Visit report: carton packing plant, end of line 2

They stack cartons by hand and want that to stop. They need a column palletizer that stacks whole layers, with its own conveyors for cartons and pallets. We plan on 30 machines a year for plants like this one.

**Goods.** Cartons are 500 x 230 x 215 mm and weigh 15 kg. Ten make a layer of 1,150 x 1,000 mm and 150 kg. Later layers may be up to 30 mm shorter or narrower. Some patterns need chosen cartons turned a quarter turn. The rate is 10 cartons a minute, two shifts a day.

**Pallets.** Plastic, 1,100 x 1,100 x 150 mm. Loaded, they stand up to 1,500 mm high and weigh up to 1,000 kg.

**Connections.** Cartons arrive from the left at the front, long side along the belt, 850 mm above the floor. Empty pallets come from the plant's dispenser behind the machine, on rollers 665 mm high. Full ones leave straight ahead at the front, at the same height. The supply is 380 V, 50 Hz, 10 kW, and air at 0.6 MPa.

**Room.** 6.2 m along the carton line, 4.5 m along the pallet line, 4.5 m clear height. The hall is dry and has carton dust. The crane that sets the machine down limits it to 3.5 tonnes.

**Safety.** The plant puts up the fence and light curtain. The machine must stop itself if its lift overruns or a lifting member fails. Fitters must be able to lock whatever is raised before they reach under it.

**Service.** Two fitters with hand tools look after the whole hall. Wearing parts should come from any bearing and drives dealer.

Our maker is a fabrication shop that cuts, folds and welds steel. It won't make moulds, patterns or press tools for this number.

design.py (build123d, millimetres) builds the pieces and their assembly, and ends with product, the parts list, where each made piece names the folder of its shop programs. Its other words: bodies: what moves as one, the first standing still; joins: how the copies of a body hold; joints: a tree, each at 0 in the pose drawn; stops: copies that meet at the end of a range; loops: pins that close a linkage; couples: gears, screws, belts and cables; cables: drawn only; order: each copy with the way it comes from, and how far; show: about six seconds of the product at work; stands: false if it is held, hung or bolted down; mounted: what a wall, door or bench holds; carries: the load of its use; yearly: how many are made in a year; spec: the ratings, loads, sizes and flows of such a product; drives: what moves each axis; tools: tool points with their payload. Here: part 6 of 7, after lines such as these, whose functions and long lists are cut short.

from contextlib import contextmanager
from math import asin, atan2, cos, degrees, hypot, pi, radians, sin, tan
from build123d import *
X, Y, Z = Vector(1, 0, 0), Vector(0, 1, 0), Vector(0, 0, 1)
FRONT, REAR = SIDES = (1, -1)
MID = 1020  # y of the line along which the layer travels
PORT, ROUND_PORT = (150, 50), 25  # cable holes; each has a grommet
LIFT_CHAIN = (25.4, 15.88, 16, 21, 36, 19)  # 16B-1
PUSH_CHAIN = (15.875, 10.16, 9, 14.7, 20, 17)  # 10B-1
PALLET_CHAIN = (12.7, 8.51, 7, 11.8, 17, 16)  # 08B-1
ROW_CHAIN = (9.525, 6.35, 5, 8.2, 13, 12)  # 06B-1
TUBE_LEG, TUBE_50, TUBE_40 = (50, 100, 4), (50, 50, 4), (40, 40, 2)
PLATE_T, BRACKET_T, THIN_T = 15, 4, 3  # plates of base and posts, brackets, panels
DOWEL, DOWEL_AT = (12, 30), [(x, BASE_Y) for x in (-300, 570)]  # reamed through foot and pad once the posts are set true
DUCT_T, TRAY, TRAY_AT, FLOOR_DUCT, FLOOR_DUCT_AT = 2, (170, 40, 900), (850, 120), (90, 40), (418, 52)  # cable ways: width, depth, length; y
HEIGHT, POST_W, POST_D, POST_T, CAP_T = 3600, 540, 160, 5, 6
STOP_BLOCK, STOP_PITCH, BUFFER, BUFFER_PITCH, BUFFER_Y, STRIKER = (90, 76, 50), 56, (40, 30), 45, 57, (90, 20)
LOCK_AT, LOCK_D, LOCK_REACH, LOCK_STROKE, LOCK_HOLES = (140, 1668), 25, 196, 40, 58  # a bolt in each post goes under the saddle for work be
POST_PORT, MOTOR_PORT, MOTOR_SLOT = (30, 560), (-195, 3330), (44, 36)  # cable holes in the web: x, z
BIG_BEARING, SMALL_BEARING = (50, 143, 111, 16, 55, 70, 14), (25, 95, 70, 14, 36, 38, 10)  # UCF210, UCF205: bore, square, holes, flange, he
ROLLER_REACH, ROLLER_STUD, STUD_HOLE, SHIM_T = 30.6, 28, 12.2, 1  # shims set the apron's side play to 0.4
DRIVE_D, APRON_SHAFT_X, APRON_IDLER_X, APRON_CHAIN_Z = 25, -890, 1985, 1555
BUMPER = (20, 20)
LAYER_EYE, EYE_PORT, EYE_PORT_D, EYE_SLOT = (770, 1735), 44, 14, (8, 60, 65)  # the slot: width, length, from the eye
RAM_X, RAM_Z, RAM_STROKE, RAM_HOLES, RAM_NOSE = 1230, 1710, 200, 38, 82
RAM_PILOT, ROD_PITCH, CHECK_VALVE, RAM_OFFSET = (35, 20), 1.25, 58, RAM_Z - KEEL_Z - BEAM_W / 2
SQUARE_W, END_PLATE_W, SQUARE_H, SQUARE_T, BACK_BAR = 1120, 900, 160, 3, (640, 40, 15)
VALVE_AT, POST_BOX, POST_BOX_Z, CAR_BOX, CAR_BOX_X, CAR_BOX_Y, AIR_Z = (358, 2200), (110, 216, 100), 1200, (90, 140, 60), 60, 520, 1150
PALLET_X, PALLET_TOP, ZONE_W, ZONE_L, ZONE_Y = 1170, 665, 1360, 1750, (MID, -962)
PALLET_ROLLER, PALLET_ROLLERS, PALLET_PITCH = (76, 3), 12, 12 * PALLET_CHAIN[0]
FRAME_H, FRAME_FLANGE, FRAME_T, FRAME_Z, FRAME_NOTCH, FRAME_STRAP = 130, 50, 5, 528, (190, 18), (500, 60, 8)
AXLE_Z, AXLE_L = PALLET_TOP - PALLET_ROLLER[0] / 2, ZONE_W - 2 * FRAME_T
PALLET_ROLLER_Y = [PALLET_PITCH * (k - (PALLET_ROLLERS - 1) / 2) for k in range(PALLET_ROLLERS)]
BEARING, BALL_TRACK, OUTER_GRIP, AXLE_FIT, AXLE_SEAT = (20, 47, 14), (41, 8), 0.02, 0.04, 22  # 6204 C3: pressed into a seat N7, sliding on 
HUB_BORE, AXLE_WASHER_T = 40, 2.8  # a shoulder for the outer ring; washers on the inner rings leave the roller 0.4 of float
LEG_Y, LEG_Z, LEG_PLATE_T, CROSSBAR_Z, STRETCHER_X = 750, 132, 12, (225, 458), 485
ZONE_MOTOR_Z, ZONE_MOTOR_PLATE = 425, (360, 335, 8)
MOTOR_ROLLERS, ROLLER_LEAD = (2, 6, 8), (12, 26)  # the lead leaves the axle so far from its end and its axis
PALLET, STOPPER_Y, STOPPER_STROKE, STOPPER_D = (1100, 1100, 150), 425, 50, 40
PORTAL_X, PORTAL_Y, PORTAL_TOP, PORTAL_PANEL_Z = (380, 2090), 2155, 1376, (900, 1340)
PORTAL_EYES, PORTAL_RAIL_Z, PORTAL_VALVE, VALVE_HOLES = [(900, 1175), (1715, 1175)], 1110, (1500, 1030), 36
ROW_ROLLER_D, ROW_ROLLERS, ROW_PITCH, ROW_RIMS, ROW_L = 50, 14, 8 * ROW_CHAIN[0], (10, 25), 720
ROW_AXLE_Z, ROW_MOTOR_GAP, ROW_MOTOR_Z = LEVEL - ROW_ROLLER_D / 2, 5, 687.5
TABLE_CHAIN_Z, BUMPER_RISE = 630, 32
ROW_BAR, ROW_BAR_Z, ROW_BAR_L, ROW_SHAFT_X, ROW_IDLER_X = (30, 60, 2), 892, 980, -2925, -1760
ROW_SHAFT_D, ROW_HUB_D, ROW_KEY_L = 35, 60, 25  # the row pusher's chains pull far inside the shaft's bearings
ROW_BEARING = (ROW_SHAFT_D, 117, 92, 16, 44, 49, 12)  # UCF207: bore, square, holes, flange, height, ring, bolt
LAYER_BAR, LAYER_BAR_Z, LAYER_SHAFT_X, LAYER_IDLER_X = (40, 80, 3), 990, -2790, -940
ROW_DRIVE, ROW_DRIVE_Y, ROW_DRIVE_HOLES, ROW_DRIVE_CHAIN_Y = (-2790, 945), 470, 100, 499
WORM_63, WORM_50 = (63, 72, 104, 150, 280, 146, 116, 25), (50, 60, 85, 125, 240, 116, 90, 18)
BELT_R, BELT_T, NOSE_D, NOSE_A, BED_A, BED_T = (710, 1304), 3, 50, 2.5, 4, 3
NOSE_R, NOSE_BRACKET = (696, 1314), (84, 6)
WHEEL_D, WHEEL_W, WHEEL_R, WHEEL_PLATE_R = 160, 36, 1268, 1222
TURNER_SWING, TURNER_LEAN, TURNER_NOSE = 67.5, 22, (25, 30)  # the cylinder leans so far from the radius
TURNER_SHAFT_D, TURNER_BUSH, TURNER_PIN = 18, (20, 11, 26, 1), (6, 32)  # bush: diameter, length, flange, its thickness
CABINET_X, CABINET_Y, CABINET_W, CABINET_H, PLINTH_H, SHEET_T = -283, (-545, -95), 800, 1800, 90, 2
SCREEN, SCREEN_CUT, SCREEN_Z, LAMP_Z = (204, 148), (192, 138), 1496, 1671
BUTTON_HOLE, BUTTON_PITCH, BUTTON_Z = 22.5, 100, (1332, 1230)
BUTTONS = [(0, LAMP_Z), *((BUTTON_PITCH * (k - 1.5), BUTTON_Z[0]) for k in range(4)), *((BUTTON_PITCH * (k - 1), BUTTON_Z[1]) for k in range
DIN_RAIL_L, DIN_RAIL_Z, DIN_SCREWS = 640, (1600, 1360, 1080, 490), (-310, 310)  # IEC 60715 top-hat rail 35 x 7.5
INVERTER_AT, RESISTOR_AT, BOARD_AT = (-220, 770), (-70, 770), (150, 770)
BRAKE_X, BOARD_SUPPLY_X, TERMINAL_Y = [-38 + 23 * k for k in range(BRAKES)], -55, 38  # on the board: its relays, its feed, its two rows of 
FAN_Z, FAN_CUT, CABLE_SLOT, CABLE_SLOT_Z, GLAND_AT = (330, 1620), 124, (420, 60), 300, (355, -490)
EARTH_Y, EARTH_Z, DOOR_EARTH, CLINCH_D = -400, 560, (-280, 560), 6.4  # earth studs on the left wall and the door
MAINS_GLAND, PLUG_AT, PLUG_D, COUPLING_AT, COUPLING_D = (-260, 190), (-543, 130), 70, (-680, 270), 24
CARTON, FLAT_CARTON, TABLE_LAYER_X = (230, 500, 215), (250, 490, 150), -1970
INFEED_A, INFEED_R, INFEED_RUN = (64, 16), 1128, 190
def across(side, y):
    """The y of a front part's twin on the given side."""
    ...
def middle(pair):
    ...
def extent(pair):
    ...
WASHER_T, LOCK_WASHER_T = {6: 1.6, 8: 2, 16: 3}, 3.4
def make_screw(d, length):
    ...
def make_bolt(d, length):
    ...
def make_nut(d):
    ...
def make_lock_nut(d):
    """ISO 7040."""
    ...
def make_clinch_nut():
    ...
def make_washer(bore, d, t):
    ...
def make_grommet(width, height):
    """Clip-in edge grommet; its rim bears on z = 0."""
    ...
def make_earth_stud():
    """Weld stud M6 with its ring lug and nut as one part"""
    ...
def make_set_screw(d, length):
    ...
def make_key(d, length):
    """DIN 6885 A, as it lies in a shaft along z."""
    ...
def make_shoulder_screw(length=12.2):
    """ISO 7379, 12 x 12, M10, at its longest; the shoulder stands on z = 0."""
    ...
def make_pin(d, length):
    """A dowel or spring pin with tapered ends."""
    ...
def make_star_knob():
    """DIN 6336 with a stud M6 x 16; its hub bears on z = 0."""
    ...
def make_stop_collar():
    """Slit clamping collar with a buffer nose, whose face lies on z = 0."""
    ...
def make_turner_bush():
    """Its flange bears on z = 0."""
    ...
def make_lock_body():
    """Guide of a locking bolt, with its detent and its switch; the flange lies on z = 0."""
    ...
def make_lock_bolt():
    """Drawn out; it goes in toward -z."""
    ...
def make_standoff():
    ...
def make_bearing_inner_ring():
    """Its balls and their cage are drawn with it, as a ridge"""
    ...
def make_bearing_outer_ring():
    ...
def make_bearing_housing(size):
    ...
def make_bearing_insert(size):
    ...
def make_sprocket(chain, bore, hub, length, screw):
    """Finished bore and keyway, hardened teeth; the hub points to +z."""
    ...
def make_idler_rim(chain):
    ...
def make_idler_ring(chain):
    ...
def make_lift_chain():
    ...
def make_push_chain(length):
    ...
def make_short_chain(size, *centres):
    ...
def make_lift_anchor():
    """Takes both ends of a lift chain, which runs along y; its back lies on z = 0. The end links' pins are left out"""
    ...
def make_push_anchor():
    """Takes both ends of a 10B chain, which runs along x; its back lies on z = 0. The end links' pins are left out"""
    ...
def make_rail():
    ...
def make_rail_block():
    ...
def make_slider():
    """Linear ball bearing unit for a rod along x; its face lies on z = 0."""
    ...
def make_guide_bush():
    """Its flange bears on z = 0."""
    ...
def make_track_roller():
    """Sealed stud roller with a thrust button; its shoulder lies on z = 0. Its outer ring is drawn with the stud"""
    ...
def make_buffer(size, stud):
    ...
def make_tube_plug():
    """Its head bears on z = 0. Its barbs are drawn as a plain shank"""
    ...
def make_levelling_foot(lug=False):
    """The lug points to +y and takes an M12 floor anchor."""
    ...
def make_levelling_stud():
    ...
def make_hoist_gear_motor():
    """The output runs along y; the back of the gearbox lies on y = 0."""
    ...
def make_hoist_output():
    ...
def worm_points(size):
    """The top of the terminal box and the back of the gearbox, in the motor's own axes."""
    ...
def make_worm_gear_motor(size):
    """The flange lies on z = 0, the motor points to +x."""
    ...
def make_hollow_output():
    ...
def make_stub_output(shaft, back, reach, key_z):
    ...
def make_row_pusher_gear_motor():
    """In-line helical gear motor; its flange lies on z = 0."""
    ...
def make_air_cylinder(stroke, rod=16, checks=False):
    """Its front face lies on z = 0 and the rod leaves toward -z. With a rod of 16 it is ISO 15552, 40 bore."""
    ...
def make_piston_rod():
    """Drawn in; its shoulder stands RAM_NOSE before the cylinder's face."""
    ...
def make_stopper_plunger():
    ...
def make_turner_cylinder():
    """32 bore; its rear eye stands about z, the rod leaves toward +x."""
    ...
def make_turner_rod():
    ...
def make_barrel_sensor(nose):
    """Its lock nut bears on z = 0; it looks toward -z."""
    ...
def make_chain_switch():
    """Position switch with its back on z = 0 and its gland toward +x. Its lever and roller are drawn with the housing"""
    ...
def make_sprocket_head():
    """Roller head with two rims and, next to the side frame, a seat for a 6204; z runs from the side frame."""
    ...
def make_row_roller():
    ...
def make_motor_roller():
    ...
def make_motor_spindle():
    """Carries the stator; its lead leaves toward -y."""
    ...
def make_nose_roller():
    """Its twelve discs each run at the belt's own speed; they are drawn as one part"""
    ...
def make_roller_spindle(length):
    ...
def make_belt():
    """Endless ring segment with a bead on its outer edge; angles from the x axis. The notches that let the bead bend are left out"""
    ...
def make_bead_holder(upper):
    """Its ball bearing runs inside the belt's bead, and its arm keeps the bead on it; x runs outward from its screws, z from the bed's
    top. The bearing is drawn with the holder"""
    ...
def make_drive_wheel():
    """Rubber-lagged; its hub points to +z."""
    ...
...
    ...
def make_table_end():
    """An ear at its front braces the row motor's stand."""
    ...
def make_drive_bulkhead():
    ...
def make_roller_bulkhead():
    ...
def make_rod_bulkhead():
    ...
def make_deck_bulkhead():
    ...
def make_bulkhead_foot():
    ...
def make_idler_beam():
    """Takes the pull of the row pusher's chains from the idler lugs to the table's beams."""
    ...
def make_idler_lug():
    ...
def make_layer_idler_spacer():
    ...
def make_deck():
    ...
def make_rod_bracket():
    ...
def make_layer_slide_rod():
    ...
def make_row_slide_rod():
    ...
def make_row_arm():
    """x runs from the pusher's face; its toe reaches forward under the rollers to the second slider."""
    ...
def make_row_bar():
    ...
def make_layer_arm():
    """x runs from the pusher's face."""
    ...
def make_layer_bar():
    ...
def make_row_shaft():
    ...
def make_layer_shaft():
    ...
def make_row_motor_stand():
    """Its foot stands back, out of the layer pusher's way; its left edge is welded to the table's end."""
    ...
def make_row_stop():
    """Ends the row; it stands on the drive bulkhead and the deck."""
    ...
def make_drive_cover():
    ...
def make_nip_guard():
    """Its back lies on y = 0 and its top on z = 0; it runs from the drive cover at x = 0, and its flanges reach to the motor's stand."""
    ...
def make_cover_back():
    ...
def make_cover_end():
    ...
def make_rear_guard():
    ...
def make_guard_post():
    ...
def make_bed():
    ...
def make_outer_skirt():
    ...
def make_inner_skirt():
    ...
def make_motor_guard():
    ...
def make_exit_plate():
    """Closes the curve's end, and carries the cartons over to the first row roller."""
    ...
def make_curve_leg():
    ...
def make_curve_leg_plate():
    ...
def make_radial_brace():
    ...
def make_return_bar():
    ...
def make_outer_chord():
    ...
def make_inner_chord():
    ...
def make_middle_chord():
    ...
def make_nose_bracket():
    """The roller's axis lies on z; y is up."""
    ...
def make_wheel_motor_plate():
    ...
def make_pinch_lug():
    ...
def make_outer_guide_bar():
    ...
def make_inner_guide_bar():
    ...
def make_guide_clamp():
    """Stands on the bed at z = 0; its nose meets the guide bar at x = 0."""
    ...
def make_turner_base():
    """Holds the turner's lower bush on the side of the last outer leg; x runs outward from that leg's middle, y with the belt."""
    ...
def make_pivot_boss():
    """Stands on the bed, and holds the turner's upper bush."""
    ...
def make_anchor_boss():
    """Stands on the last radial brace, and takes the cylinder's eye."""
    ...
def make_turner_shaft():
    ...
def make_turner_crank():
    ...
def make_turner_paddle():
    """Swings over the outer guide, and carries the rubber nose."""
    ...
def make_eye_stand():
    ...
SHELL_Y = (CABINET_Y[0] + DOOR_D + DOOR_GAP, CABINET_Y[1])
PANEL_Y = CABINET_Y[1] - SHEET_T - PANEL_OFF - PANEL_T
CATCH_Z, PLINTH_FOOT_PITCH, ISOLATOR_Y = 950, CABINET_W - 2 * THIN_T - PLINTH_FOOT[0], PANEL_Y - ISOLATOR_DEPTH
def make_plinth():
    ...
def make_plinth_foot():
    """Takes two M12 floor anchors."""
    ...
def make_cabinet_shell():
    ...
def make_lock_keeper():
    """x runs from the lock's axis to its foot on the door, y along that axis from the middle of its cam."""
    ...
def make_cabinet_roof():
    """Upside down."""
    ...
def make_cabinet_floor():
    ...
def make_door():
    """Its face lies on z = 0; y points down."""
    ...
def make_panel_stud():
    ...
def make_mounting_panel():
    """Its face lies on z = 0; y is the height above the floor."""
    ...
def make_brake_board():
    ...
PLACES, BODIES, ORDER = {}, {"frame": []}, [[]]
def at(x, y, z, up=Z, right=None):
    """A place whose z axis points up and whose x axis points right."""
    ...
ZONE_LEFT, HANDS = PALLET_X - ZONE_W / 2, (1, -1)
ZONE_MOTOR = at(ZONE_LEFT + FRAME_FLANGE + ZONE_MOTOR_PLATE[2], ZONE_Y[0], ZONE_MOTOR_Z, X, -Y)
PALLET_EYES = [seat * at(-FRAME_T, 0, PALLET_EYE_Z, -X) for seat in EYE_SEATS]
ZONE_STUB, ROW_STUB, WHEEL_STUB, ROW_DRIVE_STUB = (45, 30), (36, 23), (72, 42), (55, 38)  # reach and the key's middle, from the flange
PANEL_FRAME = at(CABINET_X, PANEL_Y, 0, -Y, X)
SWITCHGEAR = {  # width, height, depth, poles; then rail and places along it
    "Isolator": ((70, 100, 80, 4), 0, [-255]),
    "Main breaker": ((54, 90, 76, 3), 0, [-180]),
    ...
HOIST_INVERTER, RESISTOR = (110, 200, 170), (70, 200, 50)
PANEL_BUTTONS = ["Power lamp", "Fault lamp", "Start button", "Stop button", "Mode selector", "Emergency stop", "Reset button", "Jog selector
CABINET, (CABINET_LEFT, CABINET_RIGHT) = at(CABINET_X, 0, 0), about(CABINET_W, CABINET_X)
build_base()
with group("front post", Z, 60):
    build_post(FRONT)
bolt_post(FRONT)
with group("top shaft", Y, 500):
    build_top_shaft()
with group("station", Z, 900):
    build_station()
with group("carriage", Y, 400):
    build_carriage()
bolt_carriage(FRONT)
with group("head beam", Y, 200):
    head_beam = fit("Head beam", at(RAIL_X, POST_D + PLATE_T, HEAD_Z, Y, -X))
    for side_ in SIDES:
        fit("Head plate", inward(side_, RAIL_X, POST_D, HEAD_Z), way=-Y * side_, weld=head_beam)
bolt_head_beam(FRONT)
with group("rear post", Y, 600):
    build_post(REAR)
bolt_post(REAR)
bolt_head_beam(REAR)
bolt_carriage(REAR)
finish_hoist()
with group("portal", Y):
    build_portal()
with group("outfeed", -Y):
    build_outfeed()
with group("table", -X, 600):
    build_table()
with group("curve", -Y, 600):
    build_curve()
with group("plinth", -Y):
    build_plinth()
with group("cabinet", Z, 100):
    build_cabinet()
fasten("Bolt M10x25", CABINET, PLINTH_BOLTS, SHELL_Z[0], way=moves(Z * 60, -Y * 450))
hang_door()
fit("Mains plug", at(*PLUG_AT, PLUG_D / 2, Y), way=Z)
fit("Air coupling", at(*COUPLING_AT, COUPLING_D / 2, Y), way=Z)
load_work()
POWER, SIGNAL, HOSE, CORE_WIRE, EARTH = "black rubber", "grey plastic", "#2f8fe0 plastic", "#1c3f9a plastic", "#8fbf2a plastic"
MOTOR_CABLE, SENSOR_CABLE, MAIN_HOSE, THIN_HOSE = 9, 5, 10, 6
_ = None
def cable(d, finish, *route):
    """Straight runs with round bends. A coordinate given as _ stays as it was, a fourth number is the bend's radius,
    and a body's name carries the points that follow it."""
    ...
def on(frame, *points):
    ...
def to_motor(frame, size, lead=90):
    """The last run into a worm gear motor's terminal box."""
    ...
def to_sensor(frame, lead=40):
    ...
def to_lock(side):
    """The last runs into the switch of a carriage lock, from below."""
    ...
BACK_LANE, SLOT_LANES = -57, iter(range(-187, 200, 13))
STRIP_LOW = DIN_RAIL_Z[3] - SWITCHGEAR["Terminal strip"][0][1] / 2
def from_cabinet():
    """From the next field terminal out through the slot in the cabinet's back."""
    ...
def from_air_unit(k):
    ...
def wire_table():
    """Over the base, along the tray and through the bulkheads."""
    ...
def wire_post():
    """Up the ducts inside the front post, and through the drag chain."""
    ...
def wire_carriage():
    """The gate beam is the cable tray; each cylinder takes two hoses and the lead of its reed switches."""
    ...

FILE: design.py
def wire_conveyor():
    """Under the base beams, and between them in the floor duct; on the conveyors they are tied to the frames."""
    def floor(k, d, start=None):
        return [*(start or from_cabinet()), (_, _, 190), (_, -88 + 8 * k, 100), (_, _, d / 2), (FLOOR_DUCT_AT[0] + 9 * (8 - k), _, _)]

    for k, roller in enumerate(MOTOR_ROLLERS):
        x, y = ZONE_LEFT + FRAME_T + ROLLER_LEAD[0], ZONE_Y[1] + PALLET_ROLLER_Y[roller]
        cable(6, POWER, *floor(k, 6)[:-1], (566 - 7 * k, _, _), (_, _, FRAME_Z + 16), (_, y, _), (x, _, _), (_, _, AXLE_Z - ROLLER_LEAD[1]))
    end = to_sensor(PALLET_EYES[1], 24)
    cable(SENSOR_CABLE, SIGNAL, *floor(3, SENSOR_CABLE)[:-1], (ZONE_LEFT - 4, _, _), (_, _, FRAME_Z - 6), (_, end[0].Y, _), (end[0].X, _, _), *end)
    end, past_foot = to_sensor(PALLET_EYES[0], 24), ZONE_Y[0] - LEG_Y + 110
    cable(SENSOR_CABLE, SIGNAL, *floor(4, SENSOR_CABLE), (_, past_foot, _), (600, _, _), (_, _, CROSSBAR_Z[0] + 30), (_, past_foot - 55, _), (end[0].X, _, _), (_, end[0].Y, _), *end)
    cable(SENSOR_CABLE, SIGNAL, *floor(5, SENSOR_CABLE), (_, STOPPER_Y, _), (610, _, _), (_, _, CROSSBAR_Z[0] + 30), (PALLET_X - 100, _, _), (_, _, STOPPER_Z - 70), (PALLET_X - 35, _, _))
    entry = to_motor(ZONE_MOTOR, WORM_63, 200)
    cable(MOTOR_CABLE, POWER, *floor(6, MOTOR_CABLE), (_, entry[0].Y, _), (entry[0].X, _, _), *entry)
    back, behind = PORTAL_Y + TUBE_LEG[0] / 2, 2 * MID + 18
    for k, (x, z) in enumerate(PORTAL_EYES, 1):
        end = to_sensor(at(x, back + THIN_T, z, Y), 24)
        cable(SENSOR_CABLE, SIGNAL, *floor(6 + k, SENSOR_CABLE), (_, behind, _), (_, _, 120), (_, back - 62, 260), (_, _, 820), (530, _, _), (_, end[0].Y, _), (_, _, z + 30 * k - 90), (x - 60, _, _), *end)
    valve_x, valve_z = PORTAL_VALVE
    for k, (d, finish, y, z) in enumerate(((SENSOR_CABLE, SIGNAL, back - 11, valve_z - 30), (MAIN_HOSE, HOSE, back - 34, valve_z - 42))):
        start = [*from_air_unit(1), (-230, BACK_LANE + 34, 400), (-120, _, 330), (-90, BACK_LANE, 280)] if finish == HOSE else None
        cable(d, finish, *floor(9 + k, d, start), (_, behind, _), (_, _, 120), (_, back - 62, 260), (_, _, 910 + 10 * k), (560, _, _), (640, y, _), (valve_x + 14 * (1 - k), _, _), (_, _, z))
    lead = to_lock(REAR)
    cable(SENSOR_CABLE, SIGNAL, *floor(12, SENSOR_CABLE), (_, behind - 8, _), (lead[0].X, _, _), (_, across(REAR, BACK_LANE), _), (_, _, 280), (_, 2 * MID + 4, 380), (_, _, LOCK_AT[1] - 160), *lead)
    for k, z in enumerate((STOPPER_Z - 15, STOPPER_Z - 90 - STOPPER_STROKE)):  # under the hose rail and down the portal's leg, clear of carriage and pallets
        start = [(valve_x - 9, back - 38 + 8 * k, valve_z + 32 - 12 * k), (PORTAL_X[0] + TUBE_LEG[1] + 4, _, _), (_, _, CROSSBAR_Z[0] + TUBE_50[0] / 2 + 4), (PALLET_X - STRETCHER_X + 8 * k, _, _)]
        cable(THIN_HOSE, HOSE, *start, (_, 560 - 8 * k, _), (PALLET_X - 130 + 8 * k, _, _), (_, STOPPER_Y - 45, _), (_, _, z), (PALLET_X - 7, _, _))

def wire_cabinet():
    def terminal(piece, k, up, x=0):
        size, rail, places = SWITCHGEAR[piece]
        return places[k] + x, DIN_RAIL_Z[rail] + up * size[1] / 2, up

    def wire(a, b, level, d=4, finish=POWER, depth=30, via=()):
        """Between two terminals (x, z, up) over the panel; via: further corners (x, z)."""
        slant = 5 * d * a[2] * (a[2] != b[2] and abs(a[0] - b[0]) < 8 * d and not via)
        corners = [a[:2], (a[0], level - slant), *via, (b[0], via[-1][1] if via else level + slant), b[:2]]
        corners = [corner for corner, last in zip(corners, [None, *corners]) if corner != last]
        cable(d, finish, *on(PANEL_FRAME, *((x, z, depth) for x, z in corners)))

    def strip(x):
        return terminal("Terminal strip", 0, 1, x)

    def hoist(up, x):
        return INVERTER_AT[0] + x, INVERTER_AT[1] + up * HOIST_INVERTER[1] / 2, up

    def relay(up, x):
        return terminal("Safety relay", 0, up, x)

    def rise(piece, x):
        """Up from a terminal on the second rail."""
        return on(PANEL_FRAME, *((terminal(piece, 0, 1, x)[0], DIN_RAIL_Z[1] + z, 52) for z in (50, 110)))

    wire(strip(-230), terminal("Isolator", 0, 1), 580, 10, via=[(-335, 580), (-335, 1720)])
    wire(terminal("Isolator", 0, -1), terminal("Main breaker", 0, -1), 1500, 7)
    wire(terminal("Main breaker", 0, 1, -12), terminal("Contactor", 0, 1, -12), 1715, 7, via=[(192, 1715), (192, 1470)])
    wire(terminal("Main breaker", 0, 1, 12), terminal("Control breaker", 0, 1), 1700, 5)
    wire(terminal("Control breaker", 0, -1), terminal("Power supply", 0, -1, -20), 1510, depth=18)
    wire(terminal("Contactor", 0, -1), terminal("Contactor", 1, -1, -12), 1275, 7)
    wire(terminal("Contactor", 1, 1, -12), terminal("Breaker", 2, 1, 12), 1490, 7, depth=44, via=[(130, 1490), (130, 1685)])
    for k in range(2):
        wire(terminal("Breaker", k, 1, 12), terminal("Breaker", k + 1, 1, -12), 1675)
    wire(terminal("Breaker", 0, -1), hoist(1, 47), 1470, 7, depth=20, via=[(-305, 1470), (-305, 940)])
    wire(terminal("Breaker", 1, -1), terminal("Inverter", 3, 1, 18), 1480, 5, via=[(18, 1480)])
    wire(terminal("Breaker", 2, -1), terminal("Inverter", 4, 1, 26), 1500, 5, via=[(106, 1500)])
    for k in (0, 1, 2, 4, 5):
        wire(terminal("Inverter", k, 1, 22), terminal("Inverter", k + 1, 1, -22), 1185, 5)
    wire(hoist(-1, -31), strip(-200), 600, 7)
    wire(hoist(-1, 31), (RESISTOR_AT[0] + 20, RESISTOR_AT[1] - RESISTOR[1] / 2, -1), 625, 5, depth=38)
    for k in range(7):
        lane = -22 + 12 * k
        wire(terminal("Inverter", k, -1, 6), strip(lane), 905 + 18 * (3 - abs(k - 3)), 6, depth=18)
    control = {"finish": CORE_WIRE, "d": 4, "depth": 52}
    wire(terminal("Power supply", 0, -1, 10), terminal("PLC", 0, 1, 40), 1450, **control)
    wire(terminal("Power supply", 0, -1, 22), relay(1, 26), 1436, **control)
    wire(relay(-1, 0), strip(215), 1228, 9, SIGNAL, 28, [(335, 1228), (335, 565)])  # every guard's and limit's switch
    for k in range(2):
        wire(relay(-1, 26 - 9 * k), terminal("Contactor", k, -1, -18), 1280 - 12 * k, **control)
    wire(relay(-1, -8), terminal("Inverter", 3, 1), 1215, **control)  # safe torque off
    wire(relay(-1, -17), hoist(1, -16), 1228, via=[(-296, 1228), (-296, 915)], **control)
    wire(relay(-1, -26), terminal("IO module", 1, -1, 22), 1275, **control)
    wire(terminal("PLC", 0, -1, -70), hoist(1, -31), 935, **control)
    for k in range(6):  # the field bus, and both channels of safe torque off
        wire(terminal("Inverter", k, 1, 12), terminal("Inverter", k + 1, 1, -12), 1195, **control)
    wire(terminal("PLC", 0, -1, 60), terminal("IO module", 0, -1, -20), 1285, **control)
    wire(terminal("IO module", 0, -1, 20), terminal("IO module", 1, -1, -20), 1285, **control)
    wire(terminal("PLC", 0, -1, -60), terminal("Inverter", 0, 1), 1240, **control)
    wire(terminal("IO module", 1, -1, 10), strip(230), 1215, 9, SIGNAL, 28, [(310, 1215), (310, 580)])

    def board(x, up):
        return BOARD_AT[0] + x, BOARD_AT[1] + up * TERMINAL_Y, up

    wire(terminal("Power supply", 0, -1, 28), terminal("Contactor", 1, 1, 20), 1460, 4, CORE_WIRE, 17)
    wire(terminal("Contactor", 1, -1, 20), board(BOARD_SUPPLY_X - 2, 1), 1285, 4, CORE_WIRE, 17, [(322, 1285), (322, 885)])
    for k, x in enumerate(BRAKE_X):
        level, lane = 1246 + 5 * k, 288 + 5 * k
        wire(terminal("IO module", 0, -1, 5 * k - 10), board(x + 1, 1), level, 4, SIGNAL, 17, [(lane, level), (lane, 875 - 5 * k)])
        wire(board(x - 1, -1), strip(BOARD_AT[0] + x - 60), 600 - 6 * k, 5, depth=17)

    left, right, rear, buttons = CABINET_LEFT, CABINET_RIGHT, CABINET_Y[0] + SHEET_T + 44, dict(zip(PANEL_BUTTONS, BUTTONS))
    harnesses = (6, "PLC", -64, -SCREEN_CUT[0] / 2, SCREEN_Z), (9, "PLC", -50, buttons["Fault lamp"][0] - 15, BUTTON_Z[0]), (7, "Safety relay", -26, buttons["Emergency stop"][0] - 15, BUTTON_Z[1])
    for k, (d, source, along, x, z) in enumerate(harnesses):
        lane = left + 48 + 14 * k
        cable(d, SIGNAL, *rise(source, along), (_, PANEL_Y - 150, _), (lane, SHELL_Y[0] + 60, _), (_, _, 900), "door", (_, _, 700), (lane + 80, rear - 22, _), (_, _, z), (CABINET_X + x, _, _))
    for (x, z), (next_x, next_z) in ((buttons[a], buttons[b]) for chain in BUTTON_CHAINS for a, b in zip(chain, chain[1:])):
        cable(4, CORE_WIRE, "door", (CABINET_X + x + 8, rear, z), (_, rear + 24, _), (CABINET_X + next_x - 8, _, next_z), (_, rear, _))
    cable(4, CORE_WIRE, (CABINET_X - 200, PANEL_Y - 28, STRIP_LOW), (_, _, FAN_Z[0] + 90), (left + 30, middle(SHELL_Y), _), (_, _, FAN_Z[0] + FAN_CUT / 2))
    cable(4, CORE_WIRE, (CABINET_X + 230, PANEL_Y - 28, STRIP_LOW), (_, _, 400), (right - 22, SHELL_Y[0] + 90, _), (_, _, CATCH_Z), (_, SHELL_Y[0] + 48, _))
    stud = left + SHEET_T + 6
    cable(6, EARTH, (CABINET_X - 212, PANEL_Y - 28, STRIP_LOW), (_, _, 425), (stud, EARTH_Y, _), (_, _, EARTH_Z - 6))
    cable(5, EARTH, (stud, EARTH_Y, EARTH_Z + 6), (_, _, EARTH_Z + 150), "door", (CABINET_X + DOOR_EARTH[0], CABINET_Y[0] + SHEET_T + 6, _), (_, _, DOOR_EARTH[1] + 6))
    gland = (CABINET_X + GLAND_AT[0], GLAND_AT[1])
    cable(8, POWER, *rise("Safety relay", 0), (_, PANEL_Y - 180, _), (*gland, _), (_, _, CABINET_H + 66), (_, gland[1] + 70, _), (_, gland[1] + 140, CABINET_H + 4), (-POST_W / 2 - 32, -140, _), (_, -50, _),
          (_, _, AIR_Z + 130), (_, POST_D / 2 + 44, _), (_, _, AIR_Z + 70))


BUTTON_CHAINS = ("Emergency stop", "Reset button"), ("Fault lamp", "Start button", "Stop button", "Mode selector", "Power lamp"), ("Mode selector", "Jog selector")
cable(15, POWER, (CABINET_X - 228, PANEL_Y - 28, STRIP_LOW), (_, _, 390), (CABINET_X + MAINS_GLAND[0], PANEL_Y - 60, 300), (_, _, MAINS_GLAND[1]), (_, -10, _), (PLUG_AT[0], 60, PLUG_D / 2), (_, PLUG_AT[1], _))
wire_table()
wire_post()
wire_conveyor()
wire_carriage()
wire_cabinet()


# ---------------------------------------------------------------- the product

S235, DC01, GALVANISED, C45, SHAFTING = "mild steel S235", "steel DC01", "galvanised steel DX51D", "steel C45", "hardened shaft steel"
INOX, ACETAL, FR4 = "stainless steel 304", "acetal (POM)", "FR4"
PALE, GREY, DARK, BLACK, GEAR_BLUE = "#dedde3 paint", "#a9a7b2 paint", "#2b2c36 paint", "#141510 paint", "#7f97ba paint"
STEEL, ZINC, BLACKENED, BRUSHED, DULL, MOTOR_GREY = "steel", "zinc steel", "blackened steel", "stainless steel", "#5a595e paint", "#85858f paint"
WHITE, RED, GEAR_GREY, GEAR_DARK = "white plastic", "#b01c24 plastic", "#b8bcc0 plastic", "#3a4048 plastic"
COARSE = {3: 0.5, 5: 0.8, 6: 1, 8: 1.25, 10: 1.5, 12: 1.75, 14: 2, 16: 2, 20: 2.5}


def thread(d, start, end, male=False, pitch=None):
    return {"male": male, "d": d, "pitch": pitch or COARSE[d], "from": list(start), "to": list(end)}


def male(d, start, end, pitch=None):
    return thread(d, (0, 0, start), (0, 0, end), True, pitch)


def tapped(d, start, end, points=((0, 0),)):
    return [thread(d, (x, y, start), (x, y, end)) for x, y in points]


def grub(d, bore, hub, z):
    """The thread of a hub's set screw."""
    return thread(d, (0, hub / 2, z), (0, bore / 2, z))


def made(folder, material, finish, **words):
    return {"folder": folder, "material": material, "finish": finish, **words}


def standard(name, finish):
    return {"bought": name, "finish": finish}


def unit(name, material, finish, grams=None, **words):
    return {"bought": name, "material": material, "finish": finish, **({"grams": grams} if grams else {}), **words}


RAM_THREADS = [thread(12, (x, 0, 0), (x, 0, -BACK_BAR[2]), pitch=ROD_PITCH) for x in RAM_POINTS]
ROLL_OUT = degrees(extent(ZONE_Y[::-1]) / (PALLET_ROLLER[0] / 2))
BELT_TURN, NOSE_TURN = degrees(INFEED_RUN * WHEEL_R / INFEED_R / (WHEEL_D / 2)), degrees(INFEED_RUN / (NOSE_D / 2))


def belt_run(share):
    return {"belt drive": -BELT_TURN * share, "entry roller": -NOSE_TURN * share, "exit roller": -NOSE_TURN * share}


def copies(name, shape):
    return [place * shape for place in PLACES[name]]


if __name__ == "__main__":
    assembly = Compound(children=[
        *copies("Sole plate", make_sole_plate()),  # Sole plate
        *copies("Base beam", make_base_beam()),  # Base beam
        *copies("Floor duct", make_floor_duct()),  # Floor duct
        *copies("Base tie", make_base_tie()),  # Base tie
        *copies("Cable tray", make_cable_tray()),  # Cable tray
        *copies("Base pad", make_base_pad()),  # Base pad
        *copies("Front post", make_front_post()),  # Front post
        *copies("Post foot", make_post_foot()),  # Post foot
        *copies("Post cap", make_post_cap()),  # Post cap
        *copies("Rail bar", make_rail_bar()),  # Rail bar
        *copies("Lower post bar", make_lower_post_bar()),  # Lower post bar
        *copies("Upper post bar", make_upper_post_bar()),  # Upper post bar
        *copies("Lock lug", make_lock_lug()),  # Lock lug
        *copies("Switch pad", make_switch_pad()),  # Switch pad
        *copies("Gusset", make_gusset()),  # Gusset
        *copies("Long duct", make_long_duct()),  # Long duct
        *copies("Short duct", make_short_duct()),  # Short duct
        *copies("Idler doubler", make_idler_doubler()),  # Idler doubler
        *copies("Lift idler spacer", make_lift_idler_spacer()),  # Lift idler spacer
        *copies("Switch bracket", make_switch_bracket()),  # Switch bracket
        *copies("Weight slab", make_weight_slab()),  # Weight slab
        *copies("Weight core", make_weight_core()),  # Weight core
        *copies("Weight lug", make_weight_lug()),  # Weight lug
        *copies("Weight shoe", make_weight_shoe()),  # Weight shoe
        *copies("Weight rod", make_weight_rod()),  # Weight rod
        *copies("Stop block", make_stop_block()),  # Stop block
        *copies("Saddle", make_saddle()),  # Saddle
        *copies("Striker", make_striker()),  # Striker
        *copies("Lift arm", make_lift_arm()),  # Lift arm
        *copies("Jack lug", make_jack_lug()),  # Jack lug
        *copies("Saddle shim", make_saddle_shim()),  # Saddle shim
        *copies("Top shaft", make_top_shaft()),  # Top shaft
        *copies("Drive side frame", make_drive_side_frame()),  # Drive side frame
        *copies("Conveyor leg", make_conveyor_leg()),  # Conveyor leg
        *copies("Leg plate", make_leg_plate()),  # Leg plate
        *copies("Crossbar", make_crossbar()),  # Crossbar
        *copies("Stretcher", make_stretcher()),  # Stretcher
        *copies("Side frame", make_side_frame()),  # Side frame
        *copies("Eye bracket", make_eye_bracket()),  # Eye bracket
        *copies("Zone motor plate", make_zone_motor_plate()),  # Zone motor plate
        *copies("Frame strap", make_frame_strap()),  # Frame strap
        *copies("Zone rib", make_zone_rib()),  # Zone rib
        *copies("Stopper plate", make_stopper_plate()),  # Stopper plate
        *copies("Roller axle", make_roller_axle()),  # Roller axle
        *copies("Roller tube", make_roller_tube()),  # Roller tube
        *copies("Roller hub", make_roller_hub()),  # Roller hub
        *copies("Chain cover", make_chain_cover()),  # Chain cover
        *copies("Guide stand", make_guide_stand()),  # Guide stand
        *copies("Guide rib", make_guide_rib()),  # Guide rib
        *copies("Station guide", make_station_guide()),  # Station guide
        *copies("Guide arm", make_guide_arm()),  # Guide arm
        *copies("Station arm", make_station_arm()),  # Station arm
        *copies("Arm rib", make_arm_rib()),  # Arm rib
        *copies("Front side plate", make_front_side_plate()),  # Front side plate
        *copies("Tip beam", make_tip_beam()),  # Tip beam
        *copies("Gate beam", make_gate_beam()),  # Gate beam
        *copies("Cross tube", make_cross_tube()),  # Cross tube
        *copies("Rear side plate", make_rear_side_plate()),  # Rear side plate
        *copies("Keel strip", make_keel_strip()),  # Keel strip
        *copies("Bearing pad", make_bearing_pad()),  # Bearing pad
        *copies("Mast arm", make_mast_arm()),  # Mast arm
        *copies("Mast", make_mast()),  # Mast
        *copies("Track", make_track()),  # Track
        *copies("Take-up plate", make_take_up_plate()),  # Take-up plate
        *copies("Short spacer", make_short_spacer()),  # Short spacer
        *copies("Chain shoe", make_chain_shoe()),  # Chain shoe
        *copies("Apron", make_apron()),  # Apron
        *copies("Apron rib", make_apron_rib()),  # Apron rib
        *copies("Apron cheek", make_apron_cheek()),  # Apron cheek
        *copies("Apron flag", make_apron_flag()),  # Apron flag
        *copies("Track stop", make_track_stop()),  # Track stop
        *copies("Apron shaft", make_apron_shaft()),  # Apron shaft
        *copies("Squaring plate", make_squaring_plate()),  # Squaring plate
        *copies("End plate", make_end_plate()),  # End plate
        *copies("End spacer", make_end_spacer()),  # End spacer
        *copies("Backing bar", make_backing_bar()),  # Backing bar
        *copies("Gate backing bar", make_gate_backing_bar()),  # Gate backing bar
        *copies("Guide rod", make_guide_rod()),  # Guide rod
        *copies("Retaining bar", make_retaining_bar()),  # Retaining bar
        *copies("Head beam", make_head_beam()),  # Head beam
        *copies("Head plate", make_head_plate()),  # Head plate
        *copies("Rear post", make_rear_post()),  # Rear post
        *copies("Output spacer", make_output_spacer()),  # Output spacer
        *copies("Torque spacer", make_torque_spacer()),  # Torque spacer
        *copies("Torque arm", make_torque_arm()),  # Torque arm
        *copies("Shaft washer", make_shaft_washer()),  # Shaft washer
        *copies("Portal beam", make_portal_beam()),  # Portal beam
        *copies("Portal leg", make_portal_leg()),  # Portal leg
        *copies("Portal panel", make_portal_panel()),  # Portal panel
        *copies("Hose rail", make_hose_rail()),  # Hose rail
        *copies("Idle tube", make_idle_tube()),  # Idle tube
        *copies("Flared guide", make_flared_guide()),  # Flared guide
        *copies("Outfeed guide", make_outfeed_guide()),  # Outfeed guide
        *copies("Front table beam", make_front_table_beam()),  # Front table beam
        *copies("Drive bulkhead", make_drive_bulkhead()),  # Drive bulkhead
        *copies("Roller bulkhead", make_roller_bulkhead()),  # Roller bulkhead
        *copies("Rod bulkhead", make_rod_bulkhead()),  # Rod bulkhead
        *copies("Deck bulkhead", make_deck_bulkhead()),  # Deck bulkhead
        *copies("Bulkhead foot", make_bulkhead_foot()),  # Bulkhead foot
        *copies("Idler beam", make_idler_beam()),  # Idler beam
        *copies("Idler lug", make_idler_lug()),  # Idler lug
        *copies("Rear table beam", make_rear_table_beam()),  # Rear table beam
        *copies("Table end", make_table_end()),  # Table end
        *copies("Table leg", make_table_leg()),  # Table leg
        *copies("Rod bracket", make_rod_bracket()),  # Rod bracket
        *copies("Row motor stand", make_row_motor_stand()),  # Row motor stand
        *copies("Deck", make_deck()),  # Deck
        *copies("Row stop", make_row_stop()),  # Row stop
        *copies("Guard post", make_guard_post()),  # Guard post
        *copies("Rear guard", make_rear_guard()),  # Rear guard
        *copies("Row shaft", make_row_shaft()),  # Row shaft
        *copies("Row shaft sprocket", make_sprocket(PUSH_CHAIN, ROW_SHAFT_D, ROW_HUB_D, 18, 6)),  # Row shaft sprocket
        *copies("Key 10x25", make_key(ROW_SHAFT_D, ROW_KEY_L)),  # Key 10x25
        *copies("Row bearing housing", make_bearing_housing(ROW_BEARING)),  # Row bearing housing
        *copies("Row bearing insert", make_bearing_insert(ROW_BEARING)),  # Row bearing insert
        *copies("Layer shaft", make_layer_shaft()),  # Layer shaft
        *copies("Row slide rod", make_row_slide_rod()),  # Row slide rod
        *copies("Layer bar", make_layer_bar()),  # Layer bar
        *copies("Layer arm", make_layer_arm()),  # Layer arm
        *copies("Layer slide rod", make_layer_slide_rod()),  # Layer slide rod
        *copies("Row bar", make_row_bar()),  # Row bar
        *copies("Row arm", make_row_arm()),  # Row arm
        *copies("Layer idler spacer", make_layer_idler_spacer()),  # Layer idler spacer
        *copies("Drive cover", make_drive_cover()),  # Drive cover
        *copies("Nip guard", make_nip_guard()),  # Nip guard
        *copies("Cover back", make_cover_back()),  # Cover back
        *copies("Cover end", make_cover_end()),  # Cover end
        *copies("Bed", make_bed()),  # Bed
        *copies("Curve leg", make_curve_leg()),  # Curve leg
        *copies("Curve leg plate", make_curve_leg_plate()),  # Curve leg plate
        *copies("Radial brace", make_radial_brace()),  # Radial brace
        *copies("Guard leg", make_curve_leg()),  # Guard leg
        *copies("Outer chord", make_outer_chord()),  # Outer chord
        *copies("Inner chord", make_inner_chord()),  # Inner chord
        *copies("Middle chord", make_middle_chord()),  # Middle chord
        *copies("Wheel motor plate", make_wheel_motor_plate()),  # Wheel motor plate
        *copies("Return bar", make_return_bar()),  # Return bar
        *copies("Pinch lug", make_pinch_lug()),  # Pinch lug
        *copies("Nose bracket", make_nose_bracket()),  # Nose bracket
        *copies("Outer skirt", make_outer_skirt()),  # Outer skirt
        *copies("Inner skirt", make_inner_skirt()),  # Inner skirt
        *copies("Exit plate", make_exit_plate()),  # Exit plate
        *copies("Motor guard", make_motor_guard()),  # Motor guard
        *copies("Turner base", make_turner_base()),  # Turner base
        *copies("Pivot boss", make_pivot_boss()),  # Pivot boss
        *copies("Anchor boss", make_anchor_boss()),  # Anchor boss
        *copies("Eye stand", make_eye_stand()),  # Eye stand
        *copies("Inner guide bar", make_inner_guide_bar()),  # Inner guide bar
        *copies("Guide clamp", make_guide_clamp()),  # Guide clamp
        *copies("Outer guide bar", make_outer_guide_bar()),  # Outer guide bar
        *copies("Turner crank", make_turner_crank()),  # Turner crank
        *copies("Turner shaft", make_turner_shaft()),  # Turner shaft
        *copies("Turner paddle", make_turner_paddle()),  # Turner paddle
        *copies("Cabinet shell", make_cabinet_shell()),  # Cabinet shell
        *copies("Cabinet floor", make_cabinet_floor()),  # Cabinet floor
        *copies("Cabinet roof", make_cabinet_roof()),  # Cabinet roof
        *copies("Panel stud", make_panel_stud()),  # Panel stud
        *copies("Plinth", make_plinth()),  # Plinth
        *copies("Plinth foot", make_plinth_foot()),  # Plinth foot
        *copies("Mounting panel", make_mounting_panel()),  # Mounting panel
        *copies("Brake board", make_brake_board()),  # Brake board
        *copies("Door", make_door()),  # Door
        *copies("Lock keeper", make_lock_keeper()),  # Lock keeper
        *copies("Big bearing housing", make_bearing_housing(BIG_BEARING)),  # Big bearing housing
        *copies("Big bearing insert", make_bearing_insert(BIG_BEARING)),  # Big bearing insert
        *copies("Washer M16", make_washer(17, 30, WASHER_T[16])),  # Washer M16
        *copies("Lift idler rim", make_idler_rim(LIFT_CHAIN)),  # Lift idler rim
        *copies("Lift idler ring", make_idler_ring(LIFT_CHAIN)),  # Lift idler ring
        *copies("Earth stud", make_earth_stud()),  # Earth stud
        *copies("Grommet 150x50", make_grommet(*PORT)),  # Grommet 150x50
        *copies("Grommet 44x36", make_grommet(*MOTOR_SLOT)),  # Grommet 44x36
        *copies("Overtravel switch", make_barrel_sensor(53)),  # Overtravel switch
        *copies("Chain switch", make_chain_switch()),  # Chain switch
        *copies("Lock body", make_lock_body()),  # Lock body
        *copies("Lock bolt", make_lock_bolt()),  # Lock bolt
        *copies("Dowel", make_pin(*DOWEL)),  # Dowel
        *copies("Large washer M8", make_washer(8.4, 24, WASHER_T[8])),  # Large washer M8
        *copies("Lift anchor", make_lift_anchor()),  # Lift anchor
        *copies("Rail", make_rail()),  # Rail
        *copies("Rail block", make_rail_block()),  # Rail block
        *copies("Buffer", make_buffer(BUFFER, 10)),  # Buffer
        *copies("Key 14x45", make_key(50, 45)),  # Key 14x45
        *copies("Lift sprocket", make_sprocket(LIFT_CHAIN, 50, 90, 35, 8)),  # Lift sprocket
        *copies("Anchor foot", make_levelling_foot(lug=True)),  # Anchor foot
        *copies("Stopper cylinder", make_air_cylinder(STOPPER_STROKE, STOPPER_D)),  # Stopper cylinder
        *copies("Stopper plunger", make_stopper_plunger()),  # Stopper plunger
        *copies("Zone gear motor", make_worm_gear_motor(WORM_63)),  # Zone gear motor
        *copies("Zone output", make_stub_output(WORM_63[7], worm_points(WORM_63)[1], *ZONE_STUB)),  # Zone output
        *copies("Key 8x22", make_key(25, 22)),  # Key 8x22
        *copies("Zone sprocket", make_sprocket(PALLET_CHAIN, 25, 42, 18, 6)),  # Zone sprocket
        *copies("Bearing inner ring", make_bearing_inner_ring()),  # Bearing inner ring
        *copies("Bearing outer ring", make_bearing_outer_ring()),  # Bearing outer ring
        *copies("Axle washer", make_washer(BEARING[0] + 0.1, 28, AXLE_WASHER_T)),  # Axle washer
        *copies("Sprocket head", make_sprocket_head()),  # Sprocket head
        *copies("Pallet loop", make_short_chain(PALLET_CHAIN, (0, 0), (PALLET_PITCH, 0))),  # Pallet loop
        *copies("Pallet drive loop", make_short_chain(PALLET_CHAIN, (0, 0), (PALLET_PITCH / 2, ZONE_MOTOR_Z - AXLE_Z), (PALLET_PITCH, 0))),  # Pallet drive loop
        *copies("Tube plug", make_tube_plug()),  # Tube plug
        *copies("Grommet 14", make_grommet(EYE_PORT_D, EYE_PORT_D)),  # Grommet 14
        *copies("Grommet 25", make_grommet(ROUND_PORT, ROUND_PORT)),  # Grommet 25
        *copies("Push idler rim", make_idler_rim(PUSH_CHAIN)),  # Push idler rim
        *copies("Push idler ring", make_idler_ring(PUSH_CHAIN)),  # Push idler ring
        *copies("Large washer M6", make_washer(6.4, 18, WASHER_T[6])),  # Large washer M6
        *copies("Shim", make_washer(12.1, 18, SHIM_T)),  # Shim
        *copies("Track roller", make_track_roller()),  # Track roller
        *copies("Push anchor", make_push_anchor()),  # Push anchor
        *copies("Bumper", make_buffer(BUMPER, 6)),  # Bumper
        *copies("Push sprocket", make_sprocket(PUSH_CHAIN, 25, 50, 18, 6)),  # Push sprocket
        *copies("Key 8x80", make_key(25, 80)),  # Key 8x80
        *copies("Small bearing housing", make_bearing_housing(SMALL_BEARING)),  # Small bearing housing
        *copies("Small bearing insert", make_bearing_insert(SMALL_BEARING)),  # Small bearing insert
        *copies("Apron gear motor", make_worm_gear_motor(WORM_63)),  # Apron gear motor
        *copies("Apron output", make_hollow_output()),  # Apron output
        *copies("Apron chain", make_push_chain(APRON_IDLER_X - APRON_SHAFT_X)),  # Apron chain
        *copies("Guide bush", make_guide_bush()),  # Guide bush
        *copies("Stop collar", make_stop_collar()),  # Stop collar
        *copies("Air cylinder", make_air_cylinder(RAM_STROKE)),  # Air cylinder
        *copies("Piston rod", make_piston_rod()),  # Piston rod
        *copies("Gate cylinder", make_air_cylinder(RAM_STROKE, checks=True)),  # Gate cylinder
        *copies("Gate piston rod", make_piston_rod()),  # Gate piston rod
        *copies("Carriage valve island", make_valve_island(4)),  # Carriage valve island
        *copies("Carriage junction box", make_fitted_box(*CAR_BOX)),  # Carriage junction box
        *copies("Photo-eye", make_barrel_sensor(24)),  # Photo-eye
        *copies("Apron switch", make_barrel_sensor(11)),  # Apron switch
        *copies("Key 14x125", make_key(50, 125)),  # Key 14x125
        *copies("Hoist gear motor", make_hoist_gear_motor()),  # Hoist gear motor
        *copies("Hoist output", make_hoist_output()),  # Hoist output
        *copies("Wedge-lock washer", make_washer(17, 25.4, LOCK_WASHER_T)),  # Wedge-lock washer
        *copies("Lift chain", make_lift_chain()),  # Lift chain
        *copies("Drag fixed run", make_drag_fixed_run()),  # Drag fixed run
        *copies("Drag bow", make_drag_bow()),  # Drag bow
        *copies("Drag moving run", make_drag_moving_run()),  # Drag moving run
        *copies("Post junction box", make_fitted_box(*POST_BOX)),  # Post junction box
        *copies("Air service unit", make_air_service_unit()),  # Air service unit
        *copies("Solenoid valve", make_valve_island(1)),  # Solenoid valve
        *copies("Levelling foot", make_levelling_foot()),  # Levelling foot
        *copies("Motor spindle", make_motor_spindle()),  # Motor spindle
        *copies("Motor roller", make_motor_roller()),  # Motor roller

        *copies("Layer pusher gear motor", make_worm_gear_motor(WORM_63)),  # Layer pusher gear motor
        *copies("Layer pusher output", make_hollow_output()),  # Layer pusher output
        *copies("Row pusher gear motor", make_row_pusher_gear_motor()),  # Row pusher gear motor
        *copies("Row pusher output", make_stub_output(DRIVE_D, 100, *ROW_DRIVE_STUB)),  # Row pusher output
        *copies("Row drive chain", make_short_chain(PUSH_CHAIN, (0, 0), (ROW_DRIVE[0] - ROW_SHAFT_X, ROW_DRIVE[1] - TABLE_CHAIN_Z))),  # Row drive chain
        *copies("Row roller gear motor", make_worm_gear_motor(WORM_50)),  # Row roller gear motor
        *copies("Row roller output", make_stub_output(WORM_50[7], worm_points(WORM_50)[1], *ROW_STUB)),  # Row roller output
        *copies("Key 6x22", make_key(18, 22)),  # Key 6x22
        *copies("Row sprocket", make_sprocket(ROW_CHAIN, 18, 28, 16, 5)),  # Row sprocket
        *copies("Row home switch", make_barrel_sensor(22)),  # Row home switch
        *copies("Short slider", make_slider()),  # Short slider
        *copies("Row roller", make_row_roller()),  # Row roller
        *copies("Row spindle", make_roller_spindle(ROW_L)),  # Row spindle
        *copies("Row loop", make_short_chain(ROW_CHAIN, (0, 0), (ROW_PITCH, 0))),  # Row loop
        *copies("Row drive loop", make_short_chain(ROW_CHAIN, (0, 0), (ROW_PITCH / 2, ROW_MOTOR_Z - ROW_AXLE_Z), (ROW_PITCH, 0))),  # Row drive loop
        *copies("Row pusher chain", make_push_chain(ROW_IDLER_X - ROW_SHAFT_X)),  # Row pusher chain
        *copies("Layer pusher chain", make_push_chain(LAYER_IDLER_X - LAYER_SHAFT_X)),  # Layer pusher chain
        *copies("Levelling stud", make_levelling_stud()),  # Levelling stud
        *copies("Drive wheel", make_drive_wheel()),  # Drive wheel
        *copies("Belt gear motor", make_worm_gear_motor(WORM_50)),  # Belt gear motor
        *copies("Belt output", make_stub_output(WORM_50[7], worm_points(WORM_50)[1], *WHEEL_STUB)),  # Belt output
        *copies("Nose roller", make_nose_roller()),  # Nose roller
        *copies("Nose spindle", make_roller_spindle(extent(NOSE_R))),  # Nose spindle
        *copies("Belt", make_belt()),  # Belt
        *copies("Upper bead holder", make_bead_holder(True)),  # Upper bead holder
        *copies("Lower bead holder", make_bead_holder(False)),  # Lower bead holder
        *copies("Inner wear strip", make_wear_strip(0)),  # Inner wear strip
        *copies("Outer wear strip", make_wear_strip(1)),  # Outer wear strip
        *copies("Star knob", make_star_knob()),  # Star knob
        *copies("Weld nut M6", make_nut(6)),  # Weld nut M6
        *copies("Turner bush", make_turner_bush()),  # Turner bush
        *copies("Turner nose", make_washer(8.2, *TURNER_NOSE)),  # Turner nose
        *copies("Spring pin", make_pin(*TURNER_PIN)),  # Spring pin
        *copies("Shoulder screw", make_shoulder_screw()),  # Shoulder screw
        *copies("Turner cylinder", make_turner_cylinder()),  # Turner cylinder
        *copies("Turner rod", make_turner_rod()),  # Turner rod
        *copies("Hinge pin leaf", make_hinge_leaf(True)),  # Hinge pin leaf
        *copies("Weld nut M10", make_nut(10)),  # Weld nut M10
        *copies("Standoff", make_standoff()),  # Standoff
        *copies("Clinch nut", make_clinch_nut()),  # Clinch nut
        *copies("DIN rail", make_din_rail()),  # DIN rail
        *copies("Isolator", make_isolator()),  # Isolator
        *copies("Isolator plate", make_isolator_plate()),  # Isolator plate
        *copies("Isolator handle", make_isolator_handle()),  # Isolator handle
        *copies("Main breaker", make_rail_device(*SWITCHGEAR["Main breaker"][0])),  # Main breaker
        *copies("Breaker", make_rail_device(*SWITCHGEAR["Breaker"][0])),  # Breaker
        *copies("Control breaker", make_rail_device(*SWITCHGEAR["Control breaker"][0])),  # Control breaker
        *copies("Power supply", make_rail_device(*SWITCHGEAR["Power supply"][0])),  # Power supply
        *copies("PLC", make_rail_device(*SWITCHGEAR["PLC"][0])),  # PLC
        *copies("IO module", make_rail_device(*SWITCHGEAR["IO module"][0])),  # IO module
        *copies("Safety relay", make_rail_device(*SWITCHGEAR["Safety relay"][0])),  # Safety relay
        *copies("Contactor", make_rail_device(*SWITCHGEAR["Contactor"][0])),  # Contactor
        *copies("Inverter", make_rail_device(*SWITCHGEAR["Inverter"][0])),  # Inverter
        *copies("Terminal strip", make_rail_device(*SWITCHGEAR["Terminal strip"][0])),  # Terminal strip
        *copies("Hoist inverter", make_panel_device(*HOIST_INVERTER)),  # Hoist inverter
        *copies("Braking resistor", make_panel_device(*RESISTOR)),  # Braking resistor
        *copies("Filter fan", make_filter_fan(60)),  # Filter fan
        *copies("Outlet filter", make_filter_fan(20)),  # Outlet filter
        *copies("Cable entry", make_cable_entry()),  # Cable entry
        *copies("Door catch", make_door_catch()),  # Door catch
        *copies("Door lock", make_door_lock()),  # Door lock
        *copies("Lock cam", make_lock_cam()),  # Lock cam
        *copies("Door gasket", make_door_gasket()),  # Door gasket
        *copies("Gland", make_gland(20, 8)),  # Gland
        *copies("Gland nut", make_gland_nut(20)),  # Gland nut
        *copies("Mains gland", make_gland(25, 15)),  # Mains gland
        *copies("Mains gland nut", make_gland_nut(25)),  # Mains gland nut
        *copies("Hinge socket leaf", make_hinge_leaf(False)),  # Hinge socket leaf
        *copies("Touchscreen", make_touchscreen()),  # Touchscreen
        *copies("Screen glass", make_screen_glass()),  # Screen glass
        *copies("Power lamp", make_button("flush")),  # Power lamp
        *copies("Fault lamp", make_button("flush")),  # Fault lamp
        *copies("Start button", make_button("flush")),  # Start button
        *copies("Stop button", make_button("flush")),  # Stop button
        *copies("Mode selector", make_button("selector")),  # Mode selector
        *copies("Emergency stop", make_button("mushroom")),  # Emergency stop
        *copies("Reset button", make_button("flush")),  # Reset button
        *copies("Jog selector", make_button("selector")),  # Jog selector
        *copies("Contact block", make_contact_block()),  # Contact block
        *copies("Door handle", make_door_handle()),  # Door handle
        *copies("Mains plug", make_mains_plug()),  # Mains plug
        *copies("Air coupling", make_air_coupling()),  # Air coupling
        *copies("Pallet", make_pallet()),  # Pallet
        *copies("Full layer", make_cartons(CARTON, 5, 2)),  # Full layer
        *copies("Forming layer", make_cartons(CARTON, 4, 2)),  # Forming layer
        *copies("Flat carton", make_cartons(FLAT_CARTON)),  # Flat carton
        *copies("Bolt M8x16", make_bolt(8, 16)),  # Bolt M8x16
        *copies("Bolt M8x20", make_bolt(8, 20)),  # Bolt M8x20
        *copies("Bolt M10x25", make_bolt(10, 25)),  # Bolt M10x25
        *copies("Bolt M10x35", make_bolt(10, 35)),  # Bolt M10x35
        *copies("Bolt M10x55", make_bolt(10, 55)),  # Bolt M10x55
        *copies("Bolt M12x30", make_bolt(12, 30)),  # Bolt M12x30
        *copies("Bolt M12x35", make_bolt(12, 35)),  # Bolt M12x35
        *copies("Bolt M12x40", make_bolt(12, 40)),  # Bolt M12x40
        *copies("Bolt M14x40", make_bolt(14, 40)),  # Bolt M14x40
        *copies("Bolt M16x35", make_bolt(16, 35)),  # Bolt M16x35
        *copies("Bolt M16x40", make_bolt(16, 40)),  # Bolt M16x40
        *copies("Bolt M16x60", make_bolt(16, 60)),  # Bolt M16x60
        *copies("Bolt M16x130", make_bolt(16, 130)),  # Bolt M16x130
        *copies("Lock nut M5", make_lock_nut(5)),  # Lock nut M5
        *copies("Lock nut M6", make_lock_nut(6)),  # Lock nut M6
        *copies("Lock nut M8", make_lock_nut(8)),  # Lock nut M8
        *copies("Lock nut M10", make_lock_nut(10)),  # Lock nut M10
        *copies("Lock nut M12", make_lock_nut(12)),  # Lock nut M12
        *copies("Lock nut M14", make_lock_nut(14)),  # Lock nut M14
        *copies("Lock nut M16", make_lock_nut(16)),  # Lock nut M16
        *copies("Nut M10", make_nut(10)),  # Nut M10
        *copies("Nut M20", make_nut(20)),  # Nut M20
        *copies("Screw M3x8", make_screw(3, 8)),  # Screw M3x8
        *copies("Screw M5x8", make_screw(5, 8)),  # Screw M5x8
        *copies("Screw M5x10", make_screw(5, 10)),  # Screw M5x10
        *copies("Screw M5x12", make_screw(5, 12)),  # Screw M5x12
        *copies("Screw M5x16", make_screw(5, 16)),  # Screw M5x16
        *copies("Screw M5x20", make_screw(5, 20)),  # Screw M5x20
        *copies("Screw M6x10", make_screw(6, 10)),  # Screw M6x10
        *copies("Screw M6x12", make_screw(6, 12)),  # Screw M6x12
        *copies("Screw M6x14", make_screw(6, 14)),  # Screw M6x14
        *copies("Screw M6x16", make_screw(6, 16)),  # Screw M6x16
        *copies("Screw M6x20", make_screw(6, 20)),  # Screw M6x20
        *copies("Screw M6x25", make_screw(6, 25)),  # Screw M6x25
        *copies("Screw M6x30", make_screw(6, 30)),  # Screw M6x30
        *copies("Screw M6x35", make_screw(6, 35)),  # Screw M6x35
        *copies("Screw M8x14", make_screw(8, 14)),  # Screw M8x14
        *copies("Screw M8x16", make_screw(8, 16)),  # Screw M8x16
        *copies("Screw M8x20", make_screw(8, 20)),  # Screw M8x20
        *copies("Screw M8x25", make_screw(8, 25)),  # Screw M8x25
        *copies("Screw M8x30", make_screw(8, 30)),  # Screw M8x30
        *copies("Screw M8x40", make_screw(8, 40)),  # Screw M8x40
        *copies("Screw M10x25", make_screw(10, 25)),  # Screw M10x25
        *copies("Screw M10x45", make_screw(10, 45)),  # Screw M10x45
        *copies("Screw M12x30", make_screw(12, 30)),  # Screw M12x30
        *copies("Screw M12x35", make_screw(12, 35)),  # Screw M12x35
        *copies("Screw M12x45", make_screw(12, 45)),  # Screw M12x45
        *copies("Set screw M5x5", make_set_screw(5, 5)),  # Set screw M5x5
        *copies("Set screw M6x6", make_set_screw(6, 6)),  # Set screw M6x6
        *copies("Set screw M6x8", make_set_screw(6, 8)),  # Set screw M6x8
        *copies("Set screw M6x10", make_set_screw(6, 10)),  # Set screw M6x10
        *copies("Set screw M6x12", make_set_screw(6, 12)),  # Set screw M6x12
        *copies("Set screw M8x10", make_set_screw(8, 10)),  # Set screw M8x10
        *copies("Set screw M8x16", make_set_screw(8, 16)),  # Set screw M8x16
    ])

product = {
    "name": "Low-infeed column layer palletizer",
    "yearly": 30,
    "pieces": {
        "Sole plate": made("sole_plate", S235, PALE),
        "Base beam": made("base_beam", S235, PALE),
        "Floor duct": made("floor_duct", DC01, PALE),
        "Base tie": made("base_tie", S235, PALE),
        "Cable tray": made("cable_tray", DC01, PALE),
        "Base pad": made("base_pad", S235, PALE),
        "Front post": made("front_post", S235, PALE),
        "Post foot": made("post_foot", S235, PALE),
        "Post cap": made("post_cap", S235, PALE),
        "Rail bar": made("rail_bar", S235, PALE),
        "Lower post bar": made("lower_post_bar", S235, PALE),
        "Upper post bar": made("upper_post_bar", S235, PALE),
        "Lock lug": made("lock_lug", S235, PALE),
        "Switch pad": made("switch_pad", S235, PALE),
        "Gusset": made("gusset", S235, PALE),
        "Long duct": made("long_duct", DC01, PALE),
        "Short duct": made("short_duct", DC01, PALE),
        "Idler doubler": made("idler_doubler", S235, PALE),
        "Lift idler spacer": made("lift_idler_spacer", S235, ZINC),
        "Switch bracket": made("switch_bracket", S235, PALE),
        "Weight slab": made("weight_slab", S235, DARK),
        "Weight core": made("weight_core", S235, DARK),
        "Weight lug": made("weight_lug", S235, DARK),
        "Weight shoe": made("weight_shoe", ACETAL, WHITE),
        "Weight rod": made("weight_rod", SHAFTING, STEEL),
        "Stop block": made("stop_block", S235, PALE),
        "Saddle": made("saddle", S235, PALE),
        "Striker": made("striker", S235, PALE),
        "Lift arm": made("lift_arm", S235, PALE),
        "Jack lug": made("jack_lug", S235, PALE),
        "Saddle shim": made("saddle_shim", INOX, BRUSHED),
        "Top shaft": made("top_shaft", C45, STEEL),
        "Drive side frame": made("drive_side_frame", S235, PALE),
        "Conveyor leg": made("conveyor_leg", S235, PALE),
        "Leg plate": made("leg_plate", S235, PALE, threads=tapped(20, 0, -LEG_PLATE_T)),
        "Crossbar": made("crossbar", S235, PALE),
        "Stretcher": made("stretcher", S235, PALE),
        "Side frame": made("side_frame", S235, PALE),
        "Eye bracket": made("eye_bracket", S235, PALE),
        "Zone motor plate": made("zone_motor_plate", S235, PALE),
        "Frame strap": made("frame_strap", S235, PALE),
        "Zone rib": made("zone_rib", S235, PALE),
        "Stopper plate": made("stopper_plate", S235, PALE),
        "Roller axle": made("roller_axle", C45, STEEL),
        "Roller tube": made("roller_tube", S235, ZINC),
        "Roller hub": made("roller_hub", S235, ZINC),
        "Chain cover": made("chain_cover", DC01, PALE),
        "Guide stand": made("guide_stand", S235, PALE),
        "Guide rib": made("guide_rib", S235, PALE),
        "Station guide": made("station_guide", S235, PALE),
        "Guide arm": made("guide_arm", S235, PALE),
        "Station arm": made("station_arm", S235, PALE),
        "Arm rib": made("arm_rib", S235, PALE),
        "Front side plate": made("front_side_plate", S235, PALE),
        "Tip beam": made("tip_beam", S235, PALE),
        "Gate beam": made("gate_beam", S235, PALE),
        "Cross tube": made("cross_tube", S235, PALE),
        "Rear side plate": made("rear_side_plate", S235, PALE),
        "Keel strip": made("keel_strip", S235, PALE),
        "Bearing pad": made("bearing_pad", S235, PALE),
        "Mast arm": made("mast_arm", S235, PALE),
        "Mast": made("mast", S235, PALE),
        "Track": made("track", S235, STEEL),
        "Take-up plate": made("take_up_plate", S235, PALE),
        "Short spacer": made("short_spacer", S235, ZINC),
        "Chain shoe": made("chain_shoe", ACETAL, WHITE),
        "Apron": made("apron", INOX, BRUSHED),
        "Apron rib": made("apron_rib", INOX, BRUSHED),
        "Apron cheek": made("apron_cheek", INOX, BRUSHED),
        "Apron flag": made("apron_flag", INOX, BRUSHED),
        "Track stop": made("track_stop", S235, STEEL),
        "Apron shaft": made("apron_shaft", C45, STEEL),
        "Squaring plate": made("squaring_plate", INOX, BRUSHED),
        "End plate": made("end_plate", INOX, BRUSHED),
        "End spacer": made("end_spacer", INOX, BRUSHED),
